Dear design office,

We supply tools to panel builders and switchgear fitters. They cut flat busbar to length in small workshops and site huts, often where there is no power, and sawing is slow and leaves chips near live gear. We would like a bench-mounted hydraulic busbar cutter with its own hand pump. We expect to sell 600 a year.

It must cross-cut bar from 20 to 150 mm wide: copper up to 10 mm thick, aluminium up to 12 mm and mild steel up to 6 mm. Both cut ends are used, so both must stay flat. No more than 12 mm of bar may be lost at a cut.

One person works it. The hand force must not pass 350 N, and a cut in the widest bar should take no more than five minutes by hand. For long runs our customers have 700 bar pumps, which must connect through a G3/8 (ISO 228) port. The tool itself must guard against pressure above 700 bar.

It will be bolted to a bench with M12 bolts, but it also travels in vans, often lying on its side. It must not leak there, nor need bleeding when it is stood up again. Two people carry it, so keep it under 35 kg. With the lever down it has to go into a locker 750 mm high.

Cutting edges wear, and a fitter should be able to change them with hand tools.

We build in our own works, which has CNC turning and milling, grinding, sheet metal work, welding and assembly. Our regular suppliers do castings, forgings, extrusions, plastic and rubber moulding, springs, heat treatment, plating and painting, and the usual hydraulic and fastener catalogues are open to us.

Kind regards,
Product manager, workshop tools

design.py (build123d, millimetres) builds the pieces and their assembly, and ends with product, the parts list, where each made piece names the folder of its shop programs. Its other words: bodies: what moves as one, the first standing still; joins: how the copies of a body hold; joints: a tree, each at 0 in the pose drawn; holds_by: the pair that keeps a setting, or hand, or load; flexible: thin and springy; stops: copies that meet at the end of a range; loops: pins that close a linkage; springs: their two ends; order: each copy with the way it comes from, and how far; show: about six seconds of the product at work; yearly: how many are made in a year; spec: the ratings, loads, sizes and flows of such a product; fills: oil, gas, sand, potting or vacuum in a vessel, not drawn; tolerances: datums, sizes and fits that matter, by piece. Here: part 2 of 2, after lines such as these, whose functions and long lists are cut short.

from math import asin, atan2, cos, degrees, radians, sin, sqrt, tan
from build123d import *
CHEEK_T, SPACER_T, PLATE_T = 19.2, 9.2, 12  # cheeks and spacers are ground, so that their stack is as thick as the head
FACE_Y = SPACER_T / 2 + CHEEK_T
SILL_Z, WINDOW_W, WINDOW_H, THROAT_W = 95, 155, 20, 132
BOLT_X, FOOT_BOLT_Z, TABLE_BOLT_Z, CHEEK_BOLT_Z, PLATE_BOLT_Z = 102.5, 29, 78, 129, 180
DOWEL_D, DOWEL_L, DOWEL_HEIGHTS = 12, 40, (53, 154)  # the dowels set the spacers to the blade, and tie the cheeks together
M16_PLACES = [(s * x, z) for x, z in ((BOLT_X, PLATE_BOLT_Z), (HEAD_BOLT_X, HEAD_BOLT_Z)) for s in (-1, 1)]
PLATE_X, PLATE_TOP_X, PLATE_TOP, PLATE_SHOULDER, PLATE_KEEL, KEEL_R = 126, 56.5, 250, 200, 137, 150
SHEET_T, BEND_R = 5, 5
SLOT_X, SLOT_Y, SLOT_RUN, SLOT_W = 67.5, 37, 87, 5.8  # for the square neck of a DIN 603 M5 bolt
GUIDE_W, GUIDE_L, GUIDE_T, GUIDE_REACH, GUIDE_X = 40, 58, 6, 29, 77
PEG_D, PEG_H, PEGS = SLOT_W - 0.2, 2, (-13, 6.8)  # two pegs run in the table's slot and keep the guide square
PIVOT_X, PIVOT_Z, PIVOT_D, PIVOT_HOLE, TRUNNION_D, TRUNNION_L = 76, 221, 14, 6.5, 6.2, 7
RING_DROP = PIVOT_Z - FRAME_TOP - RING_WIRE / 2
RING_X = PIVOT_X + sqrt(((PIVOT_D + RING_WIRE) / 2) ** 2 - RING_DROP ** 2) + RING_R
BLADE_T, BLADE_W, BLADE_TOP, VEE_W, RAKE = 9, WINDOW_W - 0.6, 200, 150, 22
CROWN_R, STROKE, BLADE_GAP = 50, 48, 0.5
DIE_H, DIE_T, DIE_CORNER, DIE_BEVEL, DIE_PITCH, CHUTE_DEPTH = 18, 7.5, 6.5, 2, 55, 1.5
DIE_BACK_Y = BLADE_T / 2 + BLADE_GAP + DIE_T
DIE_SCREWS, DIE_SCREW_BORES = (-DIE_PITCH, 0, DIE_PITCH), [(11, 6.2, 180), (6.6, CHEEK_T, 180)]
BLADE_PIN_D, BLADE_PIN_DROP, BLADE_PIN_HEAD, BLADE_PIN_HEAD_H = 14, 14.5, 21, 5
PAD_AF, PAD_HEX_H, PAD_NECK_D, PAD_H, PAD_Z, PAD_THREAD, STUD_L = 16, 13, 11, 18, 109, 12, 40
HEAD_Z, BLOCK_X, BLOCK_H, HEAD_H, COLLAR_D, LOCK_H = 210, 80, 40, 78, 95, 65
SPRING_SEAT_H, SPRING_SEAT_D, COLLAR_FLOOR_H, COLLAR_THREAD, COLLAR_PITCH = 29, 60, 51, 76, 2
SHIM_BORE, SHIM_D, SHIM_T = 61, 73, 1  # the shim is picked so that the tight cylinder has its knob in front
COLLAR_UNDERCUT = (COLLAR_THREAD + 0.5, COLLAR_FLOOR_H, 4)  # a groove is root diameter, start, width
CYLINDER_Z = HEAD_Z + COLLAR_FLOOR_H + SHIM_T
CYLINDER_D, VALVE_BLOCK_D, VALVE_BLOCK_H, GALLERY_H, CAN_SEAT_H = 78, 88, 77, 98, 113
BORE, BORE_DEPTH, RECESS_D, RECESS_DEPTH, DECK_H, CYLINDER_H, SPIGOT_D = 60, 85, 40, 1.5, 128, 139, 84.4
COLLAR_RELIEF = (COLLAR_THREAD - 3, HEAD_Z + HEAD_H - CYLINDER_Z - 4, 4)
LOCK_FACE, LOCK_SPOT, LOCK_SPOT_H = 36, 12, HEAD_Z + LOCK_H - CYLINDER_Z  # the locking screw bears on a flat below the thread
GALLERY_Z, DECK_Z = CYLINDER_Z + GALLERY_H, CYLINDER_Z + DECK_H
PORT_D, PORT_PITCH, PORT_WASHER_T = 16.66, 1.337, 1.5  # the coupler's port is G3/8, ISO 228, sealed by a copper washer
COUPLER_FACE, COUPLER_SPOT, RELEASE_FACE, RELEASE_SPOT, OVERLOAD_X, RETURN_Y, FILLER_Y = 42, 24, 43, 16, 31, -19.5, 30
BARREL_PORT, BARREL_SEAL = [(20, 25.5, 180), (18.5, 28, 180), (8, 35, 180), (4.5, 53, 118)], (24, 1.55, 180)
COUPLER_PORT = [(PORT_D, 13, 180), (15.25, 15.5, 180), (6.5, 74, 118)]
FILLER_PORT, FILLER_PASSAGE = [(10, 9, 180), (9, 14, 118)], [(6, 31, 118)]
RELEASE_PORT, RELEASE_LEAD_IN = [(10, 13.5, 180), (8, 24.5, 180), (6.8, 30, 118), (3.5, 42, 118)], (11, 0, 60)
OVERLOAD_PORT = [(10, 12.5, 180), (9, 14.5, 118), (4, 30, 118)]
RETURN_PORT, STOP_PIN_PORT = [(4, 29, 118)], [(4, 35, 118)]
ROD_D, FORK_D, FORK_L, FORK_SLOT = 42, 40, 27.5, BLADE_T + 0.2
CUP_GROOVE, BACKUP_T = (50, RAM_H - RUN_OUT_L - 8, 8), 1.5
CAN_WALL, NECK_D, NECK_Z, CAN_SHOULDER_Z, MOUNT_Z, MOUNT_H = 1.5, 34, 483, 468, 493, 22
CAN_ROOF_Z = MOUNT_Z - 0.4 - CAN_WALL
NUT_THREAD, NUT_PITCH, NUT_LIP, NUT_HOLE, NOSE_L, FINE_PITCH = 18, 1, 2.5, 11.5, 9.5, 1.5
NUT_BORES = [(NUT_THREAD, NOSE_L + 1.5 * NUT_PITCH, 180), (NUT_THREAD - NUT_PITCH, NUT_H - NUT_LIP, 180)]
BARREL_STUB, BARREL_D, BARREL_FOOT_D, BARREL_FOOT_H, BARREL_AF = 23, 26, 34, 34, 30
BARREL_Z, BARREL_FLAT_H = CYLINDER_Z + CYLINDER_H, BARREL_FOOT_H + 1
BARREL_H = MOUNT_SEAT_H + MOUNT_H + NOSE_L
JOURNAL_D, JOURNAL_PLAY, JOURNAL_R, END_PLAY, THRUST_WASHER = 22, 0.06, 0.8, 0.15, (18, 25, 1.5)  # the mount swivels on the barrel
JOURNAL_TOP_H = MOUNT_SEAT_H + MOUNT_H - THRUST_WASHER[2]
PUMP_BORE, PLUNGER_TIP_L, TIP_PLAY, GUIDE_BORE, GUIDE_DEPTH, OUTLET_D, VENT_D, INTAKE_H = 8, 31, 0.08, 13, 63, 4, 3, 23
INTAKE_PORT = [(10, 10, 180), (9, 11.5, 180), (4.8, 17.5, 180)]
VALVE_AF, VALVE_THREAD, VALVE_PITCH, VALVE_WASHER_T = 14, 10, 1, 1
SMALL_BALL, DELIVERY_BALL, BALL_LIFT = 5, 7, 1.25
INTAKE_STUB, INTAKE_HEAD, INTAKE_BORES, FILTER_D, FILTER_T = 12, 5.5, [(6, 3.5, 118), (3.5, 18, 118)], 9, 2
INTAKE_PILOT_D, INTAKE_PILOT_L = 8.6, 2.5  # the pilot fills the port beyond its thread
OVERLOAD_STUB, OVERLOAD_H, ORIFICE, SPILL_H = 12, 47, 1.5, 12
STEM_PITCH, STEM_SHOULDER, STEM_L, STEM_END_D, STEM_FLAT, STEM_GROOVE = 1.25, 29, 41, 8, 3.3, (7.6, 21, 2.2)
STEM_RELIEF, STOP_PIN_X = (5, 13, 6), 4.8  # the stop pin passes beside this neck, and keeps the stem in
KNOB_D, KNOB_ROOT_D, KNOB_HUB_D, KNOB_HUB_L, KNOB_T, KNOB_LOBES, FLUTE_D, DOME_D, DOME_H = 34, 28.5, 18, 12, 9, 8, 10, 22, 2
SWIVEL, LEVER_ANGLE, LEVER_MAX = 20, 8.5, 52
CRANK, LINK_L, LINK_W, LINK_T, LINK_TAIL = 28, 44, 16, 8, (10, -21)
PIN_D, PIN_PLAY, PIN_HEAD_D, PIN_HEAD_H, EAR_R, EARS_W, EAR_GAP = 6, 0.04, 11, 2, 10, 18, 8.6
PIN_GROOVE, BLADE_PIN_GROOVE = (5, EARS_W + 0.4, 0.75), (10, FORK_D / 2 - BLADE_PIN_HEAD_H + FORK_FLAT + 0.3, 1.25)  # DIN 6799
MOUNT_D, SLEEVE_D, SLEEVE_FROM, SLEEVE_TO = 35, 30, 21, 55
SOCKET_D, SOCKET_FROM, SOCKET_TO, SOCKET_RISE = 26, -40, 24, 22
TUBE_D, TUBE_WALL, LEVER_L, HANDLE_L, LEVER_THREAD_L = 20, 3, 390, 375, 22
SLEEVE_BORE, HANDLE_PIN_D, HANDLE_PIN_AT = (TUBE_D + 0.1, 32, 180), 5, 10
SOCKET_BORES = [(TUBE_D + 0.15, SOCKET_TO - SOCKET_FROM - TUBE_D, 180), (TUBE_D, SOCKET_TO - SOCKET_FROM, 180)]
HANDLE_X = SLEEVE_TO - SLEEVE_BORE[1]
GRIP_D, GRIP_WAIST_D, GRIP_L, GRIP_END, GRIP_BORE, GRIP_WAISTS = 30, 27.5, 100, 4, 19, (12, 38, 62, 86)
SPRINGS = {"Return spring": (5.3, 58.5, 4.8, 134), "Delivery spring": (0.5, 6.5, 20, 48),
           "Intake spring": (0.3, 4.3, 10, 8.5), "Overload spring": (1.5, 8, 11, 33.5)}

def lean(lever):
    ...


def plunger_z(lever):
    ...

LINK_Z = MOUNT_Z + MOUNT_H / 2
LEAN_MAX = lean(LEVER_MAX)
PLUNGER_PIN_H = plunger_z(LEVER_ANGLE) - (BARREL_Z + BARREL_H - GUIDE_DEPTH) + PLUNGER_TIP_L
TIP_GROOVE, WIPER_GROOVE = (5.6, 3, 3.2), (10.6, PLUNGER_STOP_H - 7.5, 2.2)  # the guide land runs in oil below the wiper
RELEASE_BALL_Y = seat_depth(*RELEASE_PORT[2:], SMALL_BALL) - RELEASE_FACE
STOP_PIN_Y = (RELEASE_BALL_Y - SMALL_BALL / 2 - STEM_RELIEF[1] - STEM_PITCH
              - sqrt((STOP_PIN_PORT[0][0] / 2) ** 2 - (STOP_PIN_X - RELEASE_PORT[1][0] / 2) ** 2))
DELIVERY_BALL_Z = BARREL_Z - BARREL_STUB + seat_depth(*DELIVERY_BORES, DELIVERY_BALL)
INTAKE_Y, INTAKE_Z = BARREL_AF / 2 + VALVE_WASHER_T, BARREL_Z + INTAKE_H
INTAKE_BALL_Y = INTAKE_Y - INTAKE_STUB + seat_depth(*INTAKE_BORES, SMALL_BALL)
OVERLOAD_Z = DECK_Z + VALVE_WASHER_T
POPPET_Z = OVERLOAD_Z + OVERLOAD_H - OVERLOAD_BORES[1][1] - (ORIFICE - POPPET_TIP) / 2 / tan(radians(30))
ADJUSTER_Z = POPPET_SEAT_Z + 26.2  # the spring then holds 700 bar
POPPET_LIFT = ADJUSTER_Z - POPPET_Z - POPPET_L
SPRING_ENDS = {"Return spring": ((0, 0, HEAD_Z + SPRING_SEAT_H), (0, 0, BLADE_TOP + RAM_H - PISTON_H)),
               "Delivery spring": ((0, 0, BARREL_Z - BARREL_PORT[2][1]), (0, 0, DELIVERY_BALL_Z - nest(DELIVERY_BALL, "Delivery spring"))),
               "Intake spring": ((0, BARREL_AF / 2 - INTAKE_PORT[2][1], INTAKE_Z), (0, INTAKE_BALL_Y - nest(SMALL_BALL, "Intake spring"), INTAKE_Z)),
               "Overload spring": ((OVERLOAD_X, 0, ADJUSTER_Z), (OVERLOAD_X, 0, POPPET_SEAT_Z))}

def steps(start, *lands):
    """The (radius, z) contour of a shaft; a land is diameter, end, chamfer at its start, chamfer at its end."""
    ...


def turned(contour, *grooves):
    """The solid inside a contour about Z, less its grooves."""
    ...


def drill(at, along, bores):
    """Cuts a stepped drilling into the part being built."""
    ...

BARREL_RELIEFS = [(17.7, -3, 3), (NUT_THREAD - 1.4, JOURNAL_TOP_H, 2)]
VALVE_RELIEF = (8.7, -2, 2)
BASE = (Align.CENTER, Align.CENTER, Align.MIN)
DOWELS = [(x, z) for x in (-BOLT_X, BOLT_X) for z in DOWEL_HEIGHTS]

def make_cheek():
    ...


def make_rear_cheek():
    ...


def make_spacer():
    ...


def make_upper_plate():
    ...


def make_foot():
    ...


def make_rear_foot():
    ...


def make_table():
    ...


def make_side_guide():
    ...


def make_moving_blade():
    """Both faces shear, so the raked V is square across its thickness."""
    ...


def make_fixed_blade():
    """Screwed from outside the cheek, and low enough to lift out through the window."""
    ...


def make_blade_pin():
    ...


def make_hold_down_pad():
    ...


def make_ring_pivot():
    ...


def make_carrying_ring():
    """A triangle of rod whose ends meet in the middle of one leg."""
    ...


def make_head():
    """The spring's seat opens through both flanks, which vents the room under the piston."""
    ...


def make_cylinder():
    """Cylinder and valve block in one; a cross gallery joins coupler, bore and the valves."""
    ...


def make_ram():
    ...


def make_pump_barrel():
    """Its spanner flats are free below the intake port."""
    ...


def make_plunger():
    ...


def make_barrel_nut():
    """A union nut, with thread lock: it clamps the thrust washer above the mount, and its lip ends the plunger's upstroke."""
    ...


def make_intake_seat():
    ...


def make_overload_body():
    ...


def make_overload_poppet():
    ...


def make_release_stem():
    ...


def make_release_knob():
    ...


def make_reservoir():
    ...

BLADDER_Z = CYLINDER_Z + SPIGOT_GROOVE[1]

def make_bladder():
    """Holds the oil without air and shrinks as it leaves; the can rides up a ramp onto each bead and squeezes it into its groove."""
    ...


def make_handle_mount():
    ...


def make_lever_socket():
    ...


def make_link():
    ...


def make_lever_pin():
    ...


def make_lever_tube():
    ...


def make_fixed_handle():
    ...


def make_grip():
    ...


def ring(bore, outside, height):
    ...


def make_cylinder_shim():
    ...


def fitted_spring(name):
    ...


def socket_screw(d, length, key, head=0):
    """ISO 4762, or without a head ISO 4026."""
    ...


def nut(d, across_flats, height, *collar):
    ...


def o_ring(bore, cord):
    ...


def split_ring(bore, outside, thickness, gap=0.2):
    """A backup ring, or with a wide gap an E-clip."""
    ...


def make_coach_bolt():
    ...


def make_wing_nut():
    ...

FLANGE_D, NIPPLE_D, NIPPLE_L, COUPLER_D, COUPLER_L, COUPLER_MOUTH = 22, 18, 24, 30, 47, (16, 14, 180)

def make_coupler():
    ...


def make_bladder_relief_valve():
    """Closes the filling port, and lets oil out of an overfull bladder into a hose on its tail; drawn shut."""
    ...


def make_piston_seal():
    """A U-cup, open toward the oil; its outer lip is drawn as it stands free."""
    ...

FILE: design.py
def make_dust_cap():
    """A plug whose strap hangs in a loop from an eye on the coupler's flange."""
    eye, flange = 4, COUPLER_L + 2.5
    with BuildPart() as part:
        with BuildLine(Plane.YZ) as strap:
            FilletPolyline((-12, eye), (-45, eye + 6), (-45, flange - 6), (-12, flange), radius=18)
        with BuildSketch(Plane(strap.line @ 0, x_dir=(1, 0, 0), z_dir=strap.line % 0)):
            Rectangle(7, 1.6)
        sweep()
        add(turned(steps(COUPLER_L - 10, (COUPLER_MOUTH[0] + 0.5, COUPLER_L, 1, 0), (32, COUPLER_L + 5, 1, 1), (27, COUPLER_L + 20, 0, 1))))
        drill((0, 0, COUPLER_L + 20), (0, 0, -1), [(21, 14, 180)])
        add(Pos(0, 0, eye - 1.5) * ring(FLANGE_D - 0.7, 29, 3))
    return part.part


UPRIGHT, REARWARD = Rot(90, 0, 0), Rot(-90, 0, 0)  # Z toward the front, Z toward the rear
SIDES = [Rot(0, 0, 180), Rot(0, 0, 0)]
PUMP = Rot(0, 0, SWIVEL)
LEVER = PUMP * Pos(0, 0, plunger_z(LEVER_ANGLE)) * Rot(0, -LEVER_ANGLE, 0)
LEVER_PINS = [PUMP * Pos(-CRANK, 0, LINK_Z), LEVER * Pos(-CRANK, 0, 0), LEVER]
GUIDE_Y, PAD_Y = -FACE_Y - SLOT_Y, -FACE_Y - PLATE_T / 2

if __name__ == "__main__":
    def pair(y, z):
        return [Pos(x, y, z) for x in (-BOLT_X, BOLT_X)]

    def middle(groove):
        return Pos(0, 0, groove[1] + groove[2] / 2)

    # Washers and nuts at the rear
    m14_rear = [p * REARWARD for p in pair(FACE_Y + SHEET_T, FOOT_BOLT_Z) + pair(FACE_Y, TABLE_BOLT_Z) + pair(FACE_Y, CHEEK_BOLT_Z)]
    m16_rear = [Pos(x, FACE_Y + PLATE_T, z) * REARWARD for x, z in M16_PLACES]
    dies = [side * Pos(0, DIE_BACK_Y, SILL_Z) * UPRIGHT for side in SIDES]
    guides = [Pos(0, GUIDE_Y, SILL_Z) * side * Pos(GUIDE_X, 0, 0) for side in SIDES]
    blade_pin = Pos(0, BLADE_PIN_HEAD_H - FORK_D / 2, BLADE_TOP - BLADE_PIN_DROP) * REARWARD
    stem = Pos(0, RELEASE_BALL_Y - SMALL_BALL / 2, GALLERY_Z) * UPRIGHT
    intake = Pos(0, INTAKE_Y, INTAKE_Z) * REARWARD
    filler = Pos(0, RELEASE_FACE, GALLERY_Z) * REARWARD
    coupler = Pos(-COUPLER_FACE, 0, GALLERY_Z) * Rot(0, 0, -90) * UPRIGHT
    plunger = PUMP * Pos(0, 0, plunger_z(LEVER_ANGLE) - PLUNGER_PIN_H)
    lever = LEVER * Pos(SOCKET_FROM, 0, SOCKET_RISE) * Rot(0, 90, 0)
    handle = PUMP * Pos(HANDLE_X, 0, LINK_Z) * Rot(0, 90, 0)
    assembly = Compound(children=[
        SIDES[0] * Pos(0, FACE_Y, 0) * UPRIGHT * make_cheek(),  # Cheek-1
        Pos(0, FACE_Y, 0) * UPRIGHT * make_rear_cheek(),  # Rear cheek-1
        *[Pos(x, FACE_Y, z) * UPRIGHT * turned(steps(0, (DOWEL_D, DOWEL_L, 1.2, 1.2))) for x, z in DOWELS],  # Dowel
        *[side * Pos(0, SPACER_T / 2, 0) * UPRIGHT * make_spacer() for side in SIDES],  # Spacer
        *[side * Pos(0, FACE_Y + PLATE_T, 0) * UPRIGHT * make_upper_plate() for side in SIDES],  # Upper plate
        SIDES[0] * Pos(0, FACE_Y, 0) * make_foot(),  # Foot-1
        Pos(0, FACE_Y, 0) * make_rear_foot(),  # Rear foot-1
        Pos(0, -FACE_Y, SILL_Z) * Rot(180, 0, 0) * make_table(),  # Table-1
        *[p * UPRIGHT * socket_screw(14, 80, 12, 21) for z in (FOOT_BOLT_Z, TABLE_BOLT_Z) for p in pair(-FACE_Y - SHEET_T, z)],  # Angle bolt
        *[p * UPRIGHT * socket_screw(14, 70, 12, 21) for p in pair(-FACE_Y, CHEEK_BOLT_Z)],  # Cheek bolt
        *[Pos(x, -FACE_Y - PLATE_T, z) * UPRIGHT * socket_screw(16, 100, 14, 24) for x, z in M16_PLACES],  # Plate bolt
        *[p * ring(15, 28, 2.5) for p in m14_rear],  # Washer M14
        *[p * Pos(0, 0, 2.5) * nut(14, 21, 12.8, (19.7, 17, 0, 1.4)) for p in m14_rear],  # Nut M14
        *[p * Pos(0, 0, z) * ring(17, 30, 3) for z in (0, 3) for p in m16_rear],  # Washer M16
        *[p * Pos(0, 0, 6) * nut(16, 24, 14.8, (22.6, 19.6, 0, 1.7)) for p in m16_rear],  # Nut M16
        *[p * make_fixed_blade() for p in dies],  # Fixed blade
        *[side * Pos(x, FACE_Y - DIE_SCREW_BORES[0][1], SILL_Z - DIE_H / 2) * REARWARD * socket_screw(6, 12, 5, 10) for side in SIDES for x in DIE_SCREWS],  # Blade screw
        *[p * make_side_guide() for p in guides],  # Side guide
        *[p * Pos(0, 0, -SHEET_T) * make_coach_bolt() for p in guides],  # Guide bolt
        *[p * Pos(0, 0, GUIDE_T) * Rot(0, 0, turn) * make_wing_nut() for p, turn in zip(guides, (60, -20))],  # Wing nut
        Pos(0, PAD_Y, PAD_Z) * make_hold_down_pad(),  # Hold-down pad-1
        Pos(0, PAD_Y, PAD_Z + PAD_H - PAD_THREAD + 2 + STUD_L) * socket_screw(6, STUD_L, 3),  # Hold-down stud, thread lock-1
        *[side * Pos(PIVOT_X, 0, PIVOT_Z) * UPRIGHT * make_ring_pivot() for side in SIDES],  # Ring pivot
        *[side * Pos(RING_X, 0, PIVOT_Z - RING_DROP) * make_carrying_ring() for side in SIDES],  # Carrying ring
        Pos(0, 0, HEAD_Z) * make_head(),  # Head-1
        Pos(-LOCK_FACE - 10, 0, HEAD_Z + LOCK_H) * Rot(0, -90, 0) * socket_screw(6, 10, 3),  # Collar set screw-1
        Pos(0, 0, CYLINDER_Z - SHIM_T) * make_cylinder_shim(),  # Cylinder shim-1
        Pos(0, 0, CYLINDER_Z) * make_cylinder(),  # Cylinder-1
        Pos(0, 0, BLADE_TOP) * make_ram(),  # Ram-1
        Pos(0, 0, BLADE_TOP + CUP_GROOVE[1]) * split_ring(CUP_GROOVE[0], BORE, BACKUP_T),  # Piston backup ring-1
        Pos(0, 0, BLADE_TOP + CUP_GROOVE[1] + BACKUP_T) * make_piston_seal(),  # Piston seal-1
        fitted_spring("Return spring"),  # Return spring-1
        Pos(0, 0, BLADE_TOP) * UPRIGHT * make_moving_blade(),  # Moving blade-1
        blade_pin * make_blade_pin(),  # Blade pin-1
        blade_pin * Pos(0, 0, BLADE_PIN_GROOVE[1]) * split_ring(10, 20, 1.2, 8.5),  # Blade pin clip-1
        coupler * ring(17.2, 21, PORT_WASHER_T),  # Coupler sealing washer-1
        coupler * make_coupler(),  # Coupler-1
        coupler * make_dust_cap(),  # Dust cap-1
        Pos(0, RELEASE_BALL_Y, GALLERY_Z) * Sphere(SMALL_BALL / 2),  # Release ball-1
        stem * make_release_stem(),  # Release stem-1
        stem * middle(STEM_GROOVE) * o_ring(7.5, 1.5),  # Stem O-ring-1
        stem * Pos(0, 0, STEM_SHOULDER) * make_release_knob(),  # Release knob-1
        stem * Pos(STEM_FLAT + 5, 0, STEM_SHOULDER + KNOB_HUB_L / 2) * Rot(0, 90, 0) * socket_screw(4, 5, 2),  # Knob set screw-1
        Pos(STOP_PIN_X, STOP_PIN_Y, DECK_Z - STOP_PIN_PORT[0][1]) * ring(2.4, 4, 40),  # Stem stop pin-1
        fitted_spring("Delivery spring"),  # Delivery spring-1
        Pos(0, 0, DELIVERY_BALL_Z) * Sphere(DELIVERY_BALL / 2),  # Delivery ball-1
        Pos(0, 0, BARREL_Z - BARREL_SEAL[1] / 2) * o_ring(20, 2),  # Barrel O-ring-1
        Pos(0, 0, BARREL_Z) * make_pump_barrel(),  # Pump barrel-1
        fitted_spring("Intake spring"),  # Intake spring-1
        Pos(0, INTAKE_BALL_Y, INTAKE_Z) * Sphere(SMALL_BALL / 2),  # Intake ball-1
        intake * make_intake_seat(),  # Intake seat-1
        intake * Pos(0, 0, INTAKE_HEAD - FILTER_T) * Cylinder((FILTER_D + 0.08) / 2, FILTER_T, align=BASE),  # Intake filter-1
        *[p * ring(10.2, 13.5, VALVE_WASHER_T) for p in (intake * Pos(0, 0, -VALVE_WASHER_T), Pos(OVERLOAD_X, 0, DECK_Z), filler)],  # Valve sealing washer
        Pos(OVERLOAD_X, 0, OVERLOAD_Z) * make_overload_body(),  # Overload body-1
        Pos(OVERLOAD_X, 0, POPPET_Z) * make_overload_poppet(),  # Overload poppet-1
        fitted_spring("Overload spring"),  # Overload spring-1
        Pos(OVERLOAD_X, 0, ADJUSTER_Z + 20) * socket_screw(10, 20, 5),  # Overload screw-1
        Pos(OVERLOAD_X, 0, OVERLOAD_Z + OVERLOAD_H) * nut(10, 16, 5),  # Overload lock nut-1
        Pos(0, 0, BLADDER_Z) * make_bladder(),  # Bladder-1
        Pos(0, 0, CAN_ROOF_Z) * Rot(0, 180, 0) * make_reservoir(),  # Reservoir-1
        filler * Pos(0, 0, VALVE_WASHER_T) * make_bladder_relief_valve(),  # Bladder relief valve-1
        PUMP * Pos(0, 0, LINK_Z) * make_handle_mount(),  # Handle mount-1
        Pos(0, 0, BARREL_Z + JOURNAL_TOP_H) * ring(*THRUST_WASHER),  # Thrust washer-1
        PUMP * Pos(0, 0, MOUNT_Z + MOUNT_H) * make_barrel_nut(),  # Barrel nut-1
        plunger * make_plunger(),  # Plunger-1
        plunger * middle(TIP_GROOVE) * Pos(0, 0, -0.5) * o_ring(5.5, 1.5),  # Plunger O-ring-1
        plunger * Pos(0, 0, sum(TIP_GROOVE[1:]) - 1) * split_ring(TIP_GROOVE[0], PUMP_BORE, 1),  # Plunger backup ring-1
        plunger * middle(WIPER_GROOVE) * o_ring(10.5, 1.5),  # Wiper O-ring-1
        LEVER_PINS[0] * Rot(0, lean(LEVER_ANGLE), 0) * UPRIGHT * make_link(),  # Link-1
        LEVER * make_lever_socket(),  # Lever socket-1
        *[p * Pos(0, -EARS_W / 2, 0) * REARWARD * make_lever_pin() for p in LEVER_PINS],  # Lever pin
        *[p * Pos(0, PIN_GROOVE[1] - EARS_W / 2, 0) * REARWARD * Rot(0, 0, -90) * split_ring(5, 11, 0.7, 4.2) for p in LEVER_PINS],  # Lever pin clip
        lever * make_lever_tube(),  # Lever tube-1
        handle * make_fixed_handle(),  # Fixed handle-1
        handle * Pos(0, SLEEVE_D / 2, HANDLE_PIN_AT) * UPRIGHT * ring(3, HANDLE_PIN_D, 10),  # Handle pin-1
        *[p * Pos(0, 0, length + GRIP_END - GRIP_L) * make_grip() for p, length in ((lever, LEVER_L), (handle, HANDLE_L))],  # Grip
    ])


def copies(name, count):
    return [f"{name}-{k + 1}" for k in range(count)]


def put(names, way, travel):
    return {"put": [names] if isinstance(names, str) else names, "from": list(way), "travel": travel}


def joint(name, kind, at, axis, span, on="frame", **more):
    return {"name": name, "type": kind, "on": on, "moves": name, "at": list(at), "axis": list(axis), "range": span, **more}


UP, DOWN, FRONT, REAR, LEFT, RIGHT = (0, 0, 1), (0, 0, -1), (0, -1, 0), (0, 1, 0), (-1, 0, 0), (1, 0, 0)
PIN_WAY, HANDLE_WAY, LEVER_WAY = -Plane(PUMP).y_dir, Plane(PUMP).x_dir, Plane(LEVER).x_dir
LEVER_RANGE = [0, LEVER_MAX - LEVER_ANGLE]
GUIDE_RANGE = [SLOT_X - GUIDE_X - peg + way * (SLOT_RUN + SLOT_W - PEG_D) / 2 for way, peg in zip((-1, 1), PEGS)]
C45, S235, S355, CRMO, D2, FREE = "steel C45", "mild steel S235", "structural steel S355", "alloy steel 42CrMo4", "tool steel D2", "free-cutting steel 11SMnPb30"
BLACK, ZINC, PALE = "blackened steel", "zinc steel", "#e2e2e0 paint"
MADE = {"Cheek": (CRMO, BLACK), "Rear cheek": (CRMO, BLACK), "Rear foot": (S235, ZINC), "Cylinder shim": ("spring steel", "steel"),
        "Bladder": ("rubber NBR", "black rubber"), "Spacer": (C45, BLACK), "Upper plate": (CRMO, ZINC), "Foot": (S235, ZINC), "Table": (S235, ZINC),
        "Side guide": (S235, ZINC), "Fixed blade": (D2, BLACK), "Moving blade": (D2, BLACK), "Blade pin": (CRMO, BLACK),
        "Hold-down pad": (C45, BLACK), "Ring pivot": ("stainless steel 304", "stainless steel"), "Carrying ring": ("stainless steel 304", "stainless steel"),
        "Head": (CRMO, BLACK), "Cylinder": (CRMO, BLACK), "Ram": (CRMO, BLACK), "Release stem": (C45, BLACK), "Release knob": (FREE, "chrome"),
        "Pump barrel": (CRMO, BLACK), "Intake seat": (CRMO, "steel"), "Overload body": (C45, "steel"), "Overload poppet": ("tool steel O1", "steel"),
        "Reservoir": ("aluminium 3003-H14", PALE), "Handle mount": (CRMO, BLACK), "Barrel nut": (C45, BLACK), "Plunger": (CRMO, "polished steel"),
        "Link": (C45, BLACK), "Lever socket": (CRMO, BLACK), "Lever pin": (CRMO, BLACK), "Lever tube": (S355, PALE),
        "Fixed handle": (S355, "black paint"), "Grip": ("rubber NBR", "black rubber"), **{name: ("spring steel", "steel") for name in SPRINGS}}
# The cap screws are of class 12.9
BLACK_BOUGHT = {"Angle bolt": "ISO4762 M14x80", "Cheek bolt": "ISO4762 M14x70", "Blade screw": "ISO4762 M6x12",
                "Washer M14": "ISO7089 M14", "Nut M14": "ISO7040 M14", "Washer M16": "ISO7089 M16", "Nut M16": "ISO7040 M16",
                "Hold-down stud, thread lock": "ISO4026 M6x40", "Collar set screw": "ISO4026 M6x10", "Knob set screw": "ISO4026 M4x5",
                "Overload screw": "ISO4026 M10x20", "Overload lock nut": "ISO4035 M10", "Blade pin clip": "DIN6799 10", "Lever pin clip": "DIN6799 5"}
PLAIN_BOUGHT = {"Wing nut": "DIN315 M5", "Release ball": "BALL 5", "Intake ball": "BALL 5", "Delivery ball": "BALL 7",
                "Stem O-ring": "ORING 7.5x1.5", "Dowel": "ISO2338 12x40", "Barrel O-ring": "ORING 20x2",
                "Plunger O-ring": "ORING 5.5x1.5", "Wiper O-ring": "ORING 10.5x1.5"}


def thread(male, d, pitch, start, end):
    start, end = ([0, 0, p] if isinstance(p, (int, float)) else list(p) for p in (start, end))
    return {"male": male, "d": d, "pitch": pitch, "from": start, "to": end}


THREADS = {
    "Head": [thread(False, COLLAR_THREAD, COLLAR_PITCH, sum(COLLAR_UNDERCUT[1:]), HEAD_H - 1)],
    "Cylinder": [thread(True, COLLAR_THREAD, COLLAR_PITCH, 0, COLLAR_RELIEF[1]),
                 thread(False, BARREL_PORT[0][0], FINE_PITCH, CYLINDER_H - BARREL_PORT[0][1], CYLINDER_H),
                 thread(False, VALVE_THREAD, VALVE_PITCH, (OVERLOAD_X, 0, DECK_H - OVERLOAD_PORT[0][1]), (OVERLOAD_X, 0, DECK_H)),
                 thread(False, PORT_D, PORT_PITCH, (-COUPLER_FACE, 0, GALLERY_H), (COUPLER_PORT[0][1] - COUPLER_FACE, 0, GALLERY_H)),
                 thread(False, VALVE_THREAD, VALVE_PITCH, (0, RELEASE_FACE, GALLERY_H), (0, RELEASE_FACE - FILLER_PORT[0][1], GALLERY_H)),
                 thread(False, RELEASE_PORT[1][0], STEM_PITCH, *[(0, depth - RELEASE_FACE, GALLERY_H) for _, depth, _ in RELEASE_PORT[:2]])],
    "Pump barrel": [thread(True, BARREL_PORT[0][0], FINE_PITCH, -BARREL_STUB, BARREL_RELIEFS[0][1]),
                    thread(True, NUT_THREAD, NUT_PITCH, sum(BARREL_RELIEFS[1][1:]), BARREL_H),
                    thread(False, VALVE_THREAD, VALVE_PITCH, (0, BARREL_AF / 2 - INTAKE_PORT[0][1], INTAKE_H), (0, BARREL_AF / 2, INTAKE_H))],
    "Barrel nut": [thread(False, NUT_THREAD, NUT_PITCH, 0, NUT_BORES[0][1])],
    "Intake seat": [thread(True, VALVE_THREAD, VALVE_PITCH, INTAKE_PILOT_L - INTAKE_STUB, VALVE_RELIEF[1])],
    "Overload body": [thread(True, VALVE_THREAD, VALVE_PITCH, -OVERLOAD_STUB, VALVE_RELIEF[1])],
    "Release stem": [thread(True, RELEASE_PORT[1][0], STEM_PITCH, 5, STEM_RELIEF[1])],
    "Lever socket": [thread(False, TUBE_D, FINE_PITCH, *[(SOCKET_TO - depth, 0, SOCKET_RISE) for _, depth, _ in SOCKET_BORES])],
    "Lever tube": [thread(True, TUBE_D, FINE_PITCH, 0, LEVER_THREAD_L)]}

product = {
    "name": "Hydraulic busbar cutter",
    "yearly": 600,
    "pieces": {
        **{name: {"folder": name.lower().replace(" ", "_").replace("-", "_"), "material": material, "finish": finish,
                  **({"threads": THREADS[name]} if name in THREADS else {})} for name, (material, finish) in MADE.items()},
        **{name: {"bought": size, "finish": BLACK} for name, size in BLACK_BOUGHT.items()},
        **{name: {"bought": size} for name, size in PLAIN_BOUGHT.items()},
        # The plate bolts are 120 long screws, supplied cropped, so that the plain shank passes through both upper plates
        "Plate bolt": {"bought": "socket cap screw M16x100, class 12.9, with 76 of plain shank", "material": "steel", "finish": BLACK,
                       "threads": [thread(True, 16, 2, -76, -100)]},
        "Handle pin": {"bought": "spring pin ISO 8752 5x10", "material": "spring steel", "finish": BLACK},
        "Thrust washer": {"bought": "hardened support washer DIN 988 S18x25", "material": "spring steel", "finish": BLACK},
        "Coupler sealing washer": {"bought": "copper sealing washer DIN 7603 A17x21", "material": "copper", "finish": "copper"},
        "Guide bolt": {"bought": "coach bolt DIN 603 M5x20", "material": "steel", "finish": ZINC, "threads": [thread(True, 5, 0.8, 4, 20)]},
        "Stem stop pin": {"bought": "spring pin ISO 8752 4x40", "material": "spring steel", "finish": BLACK},
        "Piston seal": {"bought": "polyurethane U-cup piston seal 60x50x6", "material": "rubber PU", "finish": "blue plastic"},
        "Piston backup ring": {"bought": "split PTFE backup ring 60x50x1.5", "material": "PTFE", "finish": "white plastic", "flexible": True},
        "Plunger backup ring": {"bought": "split PTFE backup ring 8x5.6x1", "material": "PTFE", "finish": "white plastic", "flexible": True},
        "Valve sealing washer": {"bought": "copper sealing washer DIN 7603 A10x13.5", "material": "copper", "finish": "copper"},
        "Intake filter": {"bought": "wire mesh filter disc 9x2", "material": "brass", "finish": "brass"},
        "Bladder relief valve": {"bought": "low-pressure relief valve M10x1, opening at 0.5 bar, with tail for 8 mm hose", "material": "steel", "finish": BLACK, "threads": [thread(True, VALVE_THREAD, VALVE_PITCH, -8, 0)]},
        "Coupler": {"bought": "hydraulic quick coupler with check valve, 700 bar, G3/8 male", "material": "steel", "finish": ZINC,
                    "threads": [thread(True, PORT_D, PORT_PITCH, PORT_WASHER_T - 12, PORT_WASHER_T)]},
        "Dust cap": {"bought": "tethered dust plug for a 3/8 coupler", "material": "rubber NBR", "finish": "black rubber"}},
    "bodies": {
        "frame": ["Cheek-1"],
        "ram": ["Ram-1", "Piston seal-1", "Piston backup ring-1", "Moving blade-1", "Blade pin-1", "Blade pin clip-1"],
        "swivel": ["Handle mount-1", "Fixed handle-1", "Handle pin-1", "Grip-2", "Lever pin-1", "Lever pin clip-1"],
        "plunger": ["Plunger-1", "Plunger O-ring-1", "Plunger backup ring-1", "Wiper O-ring-1"],
        "lever": ["Lever socket-1", "Lever tube-1", "Grip-1", "Lever pin-2", "Lever pin-3", "Lever pin clip-2", "Lever pin clip-3"],
        "link": ["Link-1"],
        "release": ["Release stem-1", "Stem O-ring-1", "Release knob-1", "Knob set screw-1"],
        "release ball": ["Release ball-1"], "intake": ["Intake ball-1"], "delivery": ["Delivery ball-1"], "overload": ["Overload poppet-1"],
        "hold-down": ["Hold-down pad-1", "Hold-down stud, thread lock-1"],
        **{f"{body} {k}": [f"{piece}-{k}"] for k in (1, 2)
           for body, piece in (("guide", "Guide bolt"), ("fence", "Side guide"), ("wing nut", "Wing nut"))},
        **{f"ring {k}": [f"Ring pivot-{k}", f"Carrying ring-{k}"] for k in (1, 2)}},
    "joins": [["Grip-1", "Lever tube-1", "press"], ["Grip-2", "Fixed handle-1", "press"],
              ["Stem stop pin-1", "Cylinder-1", "press"], ["Intake filter-1", "Intake seat-1", "press"],
              ["Handle pin-1", "Handle mount-1", "press"], ["Handle pin-1", "Fixed handle-1", "press"],
              *[[dowel, "Rear cheek-1", "press"] for dowel in copies("Dowel", 4)],
              ["Dust cap-1", "Coupler-1", "press"],  # it pulls out by hand
              *[[f"Carrying ring-{k}", f"Ring pivot-{k}", "weld"] for k in (1, 2)]],  # TIG fillets, left undrawn
    "joints": [
        joint("ram", "slide", (0, 0, HEAD_Z), DOWN, [0, STROKE]),
        {"name": "swivel", "type": "hinge", "on": "frame", "moves": "swivel", "at": [0, 0, LINK_Z], "axis": list(UP), "holds_by": "hand"},
        joint("plunger", "slide", (0, 0, LINK_Z), UP, [0, plunger_z(LEVER_MAX) - plunger_z(LEVER_ANGLE)], on="swivel"),
        joint("lever", "hinge", LEVER.position, PIN_WAY, LEVER_RANGE, on="plunger", holds_by="hand"),
        joint("link", "hinge", LEVER_PINS[0].position, -PIN_WAY, [0, LEAN_MAX - lean(LEVER_ANGLE)], on="swivel"),
        joint("release", "screw", (0, -RELEASE_FACE, GALLERY_Z), FRONT, [0, 360], pitch=STEM_PITCH),
        joint("release ball", "slide", (0, RELEASE_BALL_Y, GALLERY_Z), FRONT, [0, STEM_PITCH], after={"release": 360}, holds_by="load"),
        joint("intake", "slide", (0, INTAKE_BALL_Y, INTAKE_Z), FRONT, [0, BALL_LIFT], holds_by="load"),
        joint("delivery", "slide", (0, 0, DELIVERY_BALL_Z), DOWN, [0, BALL_LIFT], holds_by="load"),
        joint("overload", "slide", (OVERLOAD_X, 0, POPPET_Z), UP, [0, POPPET_LIFT], holds_by="load"),
        joint("hold-down", "screw", (0, PAD_Y, PLATE_KEEL + 10), UP, [360 * (SILL_Z - PAD_Z), 360 * 12], pitch=1),
        *[j for k, s in ((1, -1), (2, 1)) for j in (
            joint(f"guide {k}", "slide", (s * GUIDE_X, GUIDE_Y, SILL_Z), (s, 0, 0), GUIDE_RANGE,
                  after={f"wing nut {k}": 180}, holds_by=[f"Guide bolt-{k}", "Table-1"]),
            joint(f"wing nut {k}", "screw", (s * GUIDE_X, GUIDE_Y, SILL_Z + GUIDE_T), UP, [0, 360 * 11.5], on=f"guide {k}", pitch=0.8, comes_out=True),
            joint(f"fence {k}", "slide", (s * GUIDE_X, GUIDE_Y, SILL_Z), UP, [0, 0.8], on=f"guide {k}", after={f"wing nut {k}": 360}),
            joint(f"ring {k}", "hinge", (s * PIVOT_X, 0, PIVOT_Z), (0, -s, 0), [0, 80], holds_by="hand"))]],
    "loops": [{"between": ["lever", "link"], "at": list(LEVER_PINS[1].position), "axis": list(PIN_WAY)}],
    "stops": [{"joint": "ram", "at": 0, "between": ["Ram-1", "Cylinder-1"]},
              {"joint": "ram", "at": STROKE, "between": ["Ram-1", "Head-1"]},
              {"joint": "lever", "at": LEVER_RANGE[0], "between": ["Plunger-1", "Pump barrel-1"]},
              {"joint": "lever", "at": LEVER_RANGE[1], "between": ["Plunger-1", "Barrel nut-1"]},
              {"joint": "release", "at": 0, "between": ["Release stem-1", "Release ball-1"]},
              {"joint": "release", "at": 360, "between": ["Release stem-1", "Stem stop pin-1"]},
              *[{"joint": f"guide {k}", "at": end, "between": [f"Side guide-{k}", "Table-1"]} for k in (1, 2) for end in GUIDE_RANGE]],
    "springs": [{"copy": f"{name}-1", "from": ["frame", list(start)], "to": [body, list(end)]}
                for (name, (start, end)), body in zip(SPRING_ENDS.items(), ("ram", "delivery", "intake", "overload"))],
    "order": [
        {"group": "ram", "steps": [{"put": ["Ram-1"]}, put("Piston backup ring-1", UP, 20), put("Piston seal-1", UP, 20)]},
        {"group": "barrel", "steps": [
            {"put": ["Pump barrel-1"]}, put("Delivery ball-1", DOWN, 50), put("Delivery spring-1", DOWN, 50),
            *[put(name, REAR, 25) for name in ("Intake spring-1", "Intake ball-1", "Valve sealing washer-1", "Intake seat-1", "Intake filter-1")]]},
        {"group": "overload valve", "steps": [
            {"put": ["Overload body-1"]},
            *[put(name, UP, 40) for name in ("Overload poppet-1", "Overload spring-1", "Overload screw-1", "Overload lock nut-1")]]},
        {"group": "release", "steps": [
            {"put": ["Release stem-1"]}, put("Stem O-ring-1", FRONT, 30), put("Release knob-1", FRONT, 20), put("Knob set screw-1", RIGHT, 15)]},
        {"group": "plunger", "steps": [
            {"put": ["Plunger-1"]}, put("Wiper O-ring-1", DOWN, 50), put("Plunger backup ring-1", DOWN, 15), put("Plunger O-ring-1", DOWN, 15)]},
        {"group": "lever", "steps": [{"put": ["Lever socket-1"]}, put("Lever tube-1", LEVER_WAY, 80), put("Grip-1", LEVER_WAY, 110)]},
        {"group": "drive", "steps": [
            {"put": ["Cylinder-1"]}, put("Release ball-1", FRONT, 40), put("@release", FRONT, 40),
            put("Coupler sealing washer-1", LEFT, 20), put("Coupler-1", LEFT, 20),
            *[put(name, UP, 160) for name in ("Stem stop pin-1", "Barrel O-ring-1", "@barrel", "Valve sealing washer-2", "@overload valve",
                                              "Bladder-1", "Reservoir-1", "Handle mount-1", "Thrust washer-1", "@plunger", "Barrel nut-1")],
            *[put(name, DOWN, 200) for name in ("@ram", "Return spring-1", "Cylinder shim-1", "Head-1")], put("Collar set screw-1", LEFT, 20),
            put("Moving blade-1", DOWN, 40), put("Blade pin-1", FRONT, 50), put("Blade pin clip-1", LEFT, 30),
            put("Valve sealing washer-3", REAR, 15), put("Bladder relief valve-1", REAR, 15)]},
        {"group": "front cheek", "steps": [{"put": ["Cheek-1"]}, put("Fixed blade-1", REAR, 20), put(copies("Blade screw", 3), FRONT, 25)]},
        {"group": "rear cheek", "steps": [{"put": ["Rear cheek-1"]}, put("Fixed blade-2", FRONT, 20), put(copies("Blade screw", 6)[3:], REAR, 25)]},
        *[{"group": f"ring {k}", "steps": [{"put": [f"Ring pivot-{k}"]}, put(f"Carrying ring-{k}", way, 20)]} for k, way in ((1, LEFT), (2, RIGHT))],
        {"put": ["@rear cheek"]}, put(copies("Spacer", 2), FRONT, 30), put("@front cheek", FRONT, 30), put(copies("Dowel", 4), REAR, 45),
        put(["Foot-1", "Table-1"], FRONT, 30), put("Rear foot-1", REAR, 30), put(copies("Angle bolt", 4) + copies("Cheek bolt", 2), FRONT, 100),
        put("@drive", UP, 120), put(copies("Washer M14", 6), REAR, 40), put(copies("Nut M14", 6), REAR, 40),
        put("Upper plate-1", FRONT, 30), put(copies("Plate bolt", 4), FRONT, 110),
        put("@ring 1", REAR, 100), put("@ring 2", REAR, 100), put("Upper plate-2", REAR, 60),
        put(copies("Washer M16", 4), REAR, 40), put(copies("Washer M16", 8)[4:], REAR, 40), put(copies("Nut M16", 4), REAR, 40),
        put("Hold-down pad-1", FRONT, 40), {"put": ["Hold-down stud, thread lock-1"], "path": [[0, 0, 42], [0, -30, 0]]},
        put(copies("Side guide", 2), UP, 15), put(copies("Guide bolt", 2), DOWN, 25), put(copies("Wing nut", 2), UP, 15),
        put("Link-1", -HANDLE_WAY, 40), put("@lever", UP, 40), put(copies("Lever pin", 3), PIN_WAY, 30), put(copies("Lever pin clip", 3), DOWN, 12),
        put("Fixed handle-1", HANDLE_WAY, 40), put("Handle pin-1", -PIN_WAY, 15), put("Grip-2", HANDLE_WAY, 110), put("Dust cap-1", LEFT, 60)],
    "show": [
        {"move": {"hold-down": -720}, "seconds": 0.6},
        *[move for k in (1, 2, 3, 4) for move in (
            {"move": {"lever": LEVER_RANGE[1] - 1}, "seconds": 0.45}, {"move": {"lever": 0, "ram": STROKE * k / 4}, "seconds": 0.5})],
        {"move": {"release": 360}, "seconds": 0.5}, {"move": {"ram": 0}, "seconds": 0.9}, {"move": {"release": 0, "hold-down": 0}, "seconds": 0.5}],
    # The dowel holes get a last reaming from the rear, through the clamped stack
    "tolerances": {"together": [["Rear cheek", "Spacer"], ["Cheek", "Spacer"], ["Cheek", "Rear cheek"]]},
    "fills": [{"in": "Bladder-1", "of": "mineral oil", "litres": 0.32}],
    "spec": {
        "size": [None, None, 640], "grams": 30700,
        "mates": [["Cylinder-1", "G3/8 port"]],
        "work": [{"drive": "lever", "by": "arm", "out": "plunger", "travel": 16, "newtons": 3520},
                 {"drive": "ram", "by": "fluid", "out": "ram", "travel": STROKE, "newtons": 196000, "rated": 198000}],
        "loads": [{"in": "Cylinder-1", "bar": 700}, {"in": "Pump barrel-1", "bar": 700}, {"joint": "ram", "newtons": 196000}, {"joint": "lever", "newtons": 356}],
        "flows": [
            {"of": "oil", "bar": 700, "in": [0, 0, GALLERY_Z - 5], "out": [0, RETURN_Y, DECK_Z - 3], "bore": 2,
             "open": {"release": 360, "release ball": STEM_PITCH}, "shut": {"release": 0, "release ball": 0}},
            {"of": "oil", "bar": 700, "in": [0, 0, INTAKE_Z - 4], "out": [0, 0, GALLERY_Z - 5], "bore": 2,
             "open": {"delivery": BALL_LIFT}, "shut": {"delivery": 0}},
            {"of": "oil", "bar": 1, "in": [0, INTAKE_Y + 3, INTAKE_Z], "out": [0, 0, INTAKE_Z - 4], "bore": 2,
             "open": {"intake": BALL_LIFT}, "shut": {"intake": 0}},
            {"of": "oil", "bar": 700, "in": [0, 0, GALLERY_Z - 5], "out": [OVERLOAD_X, VALVE_AF / 2 - 1, OVERLOAD_Z + SPILL_H], "bore": 0.5,
             "open": {"overload": POPPET_LIFT}, "shut": {"overload": 0}}]}}
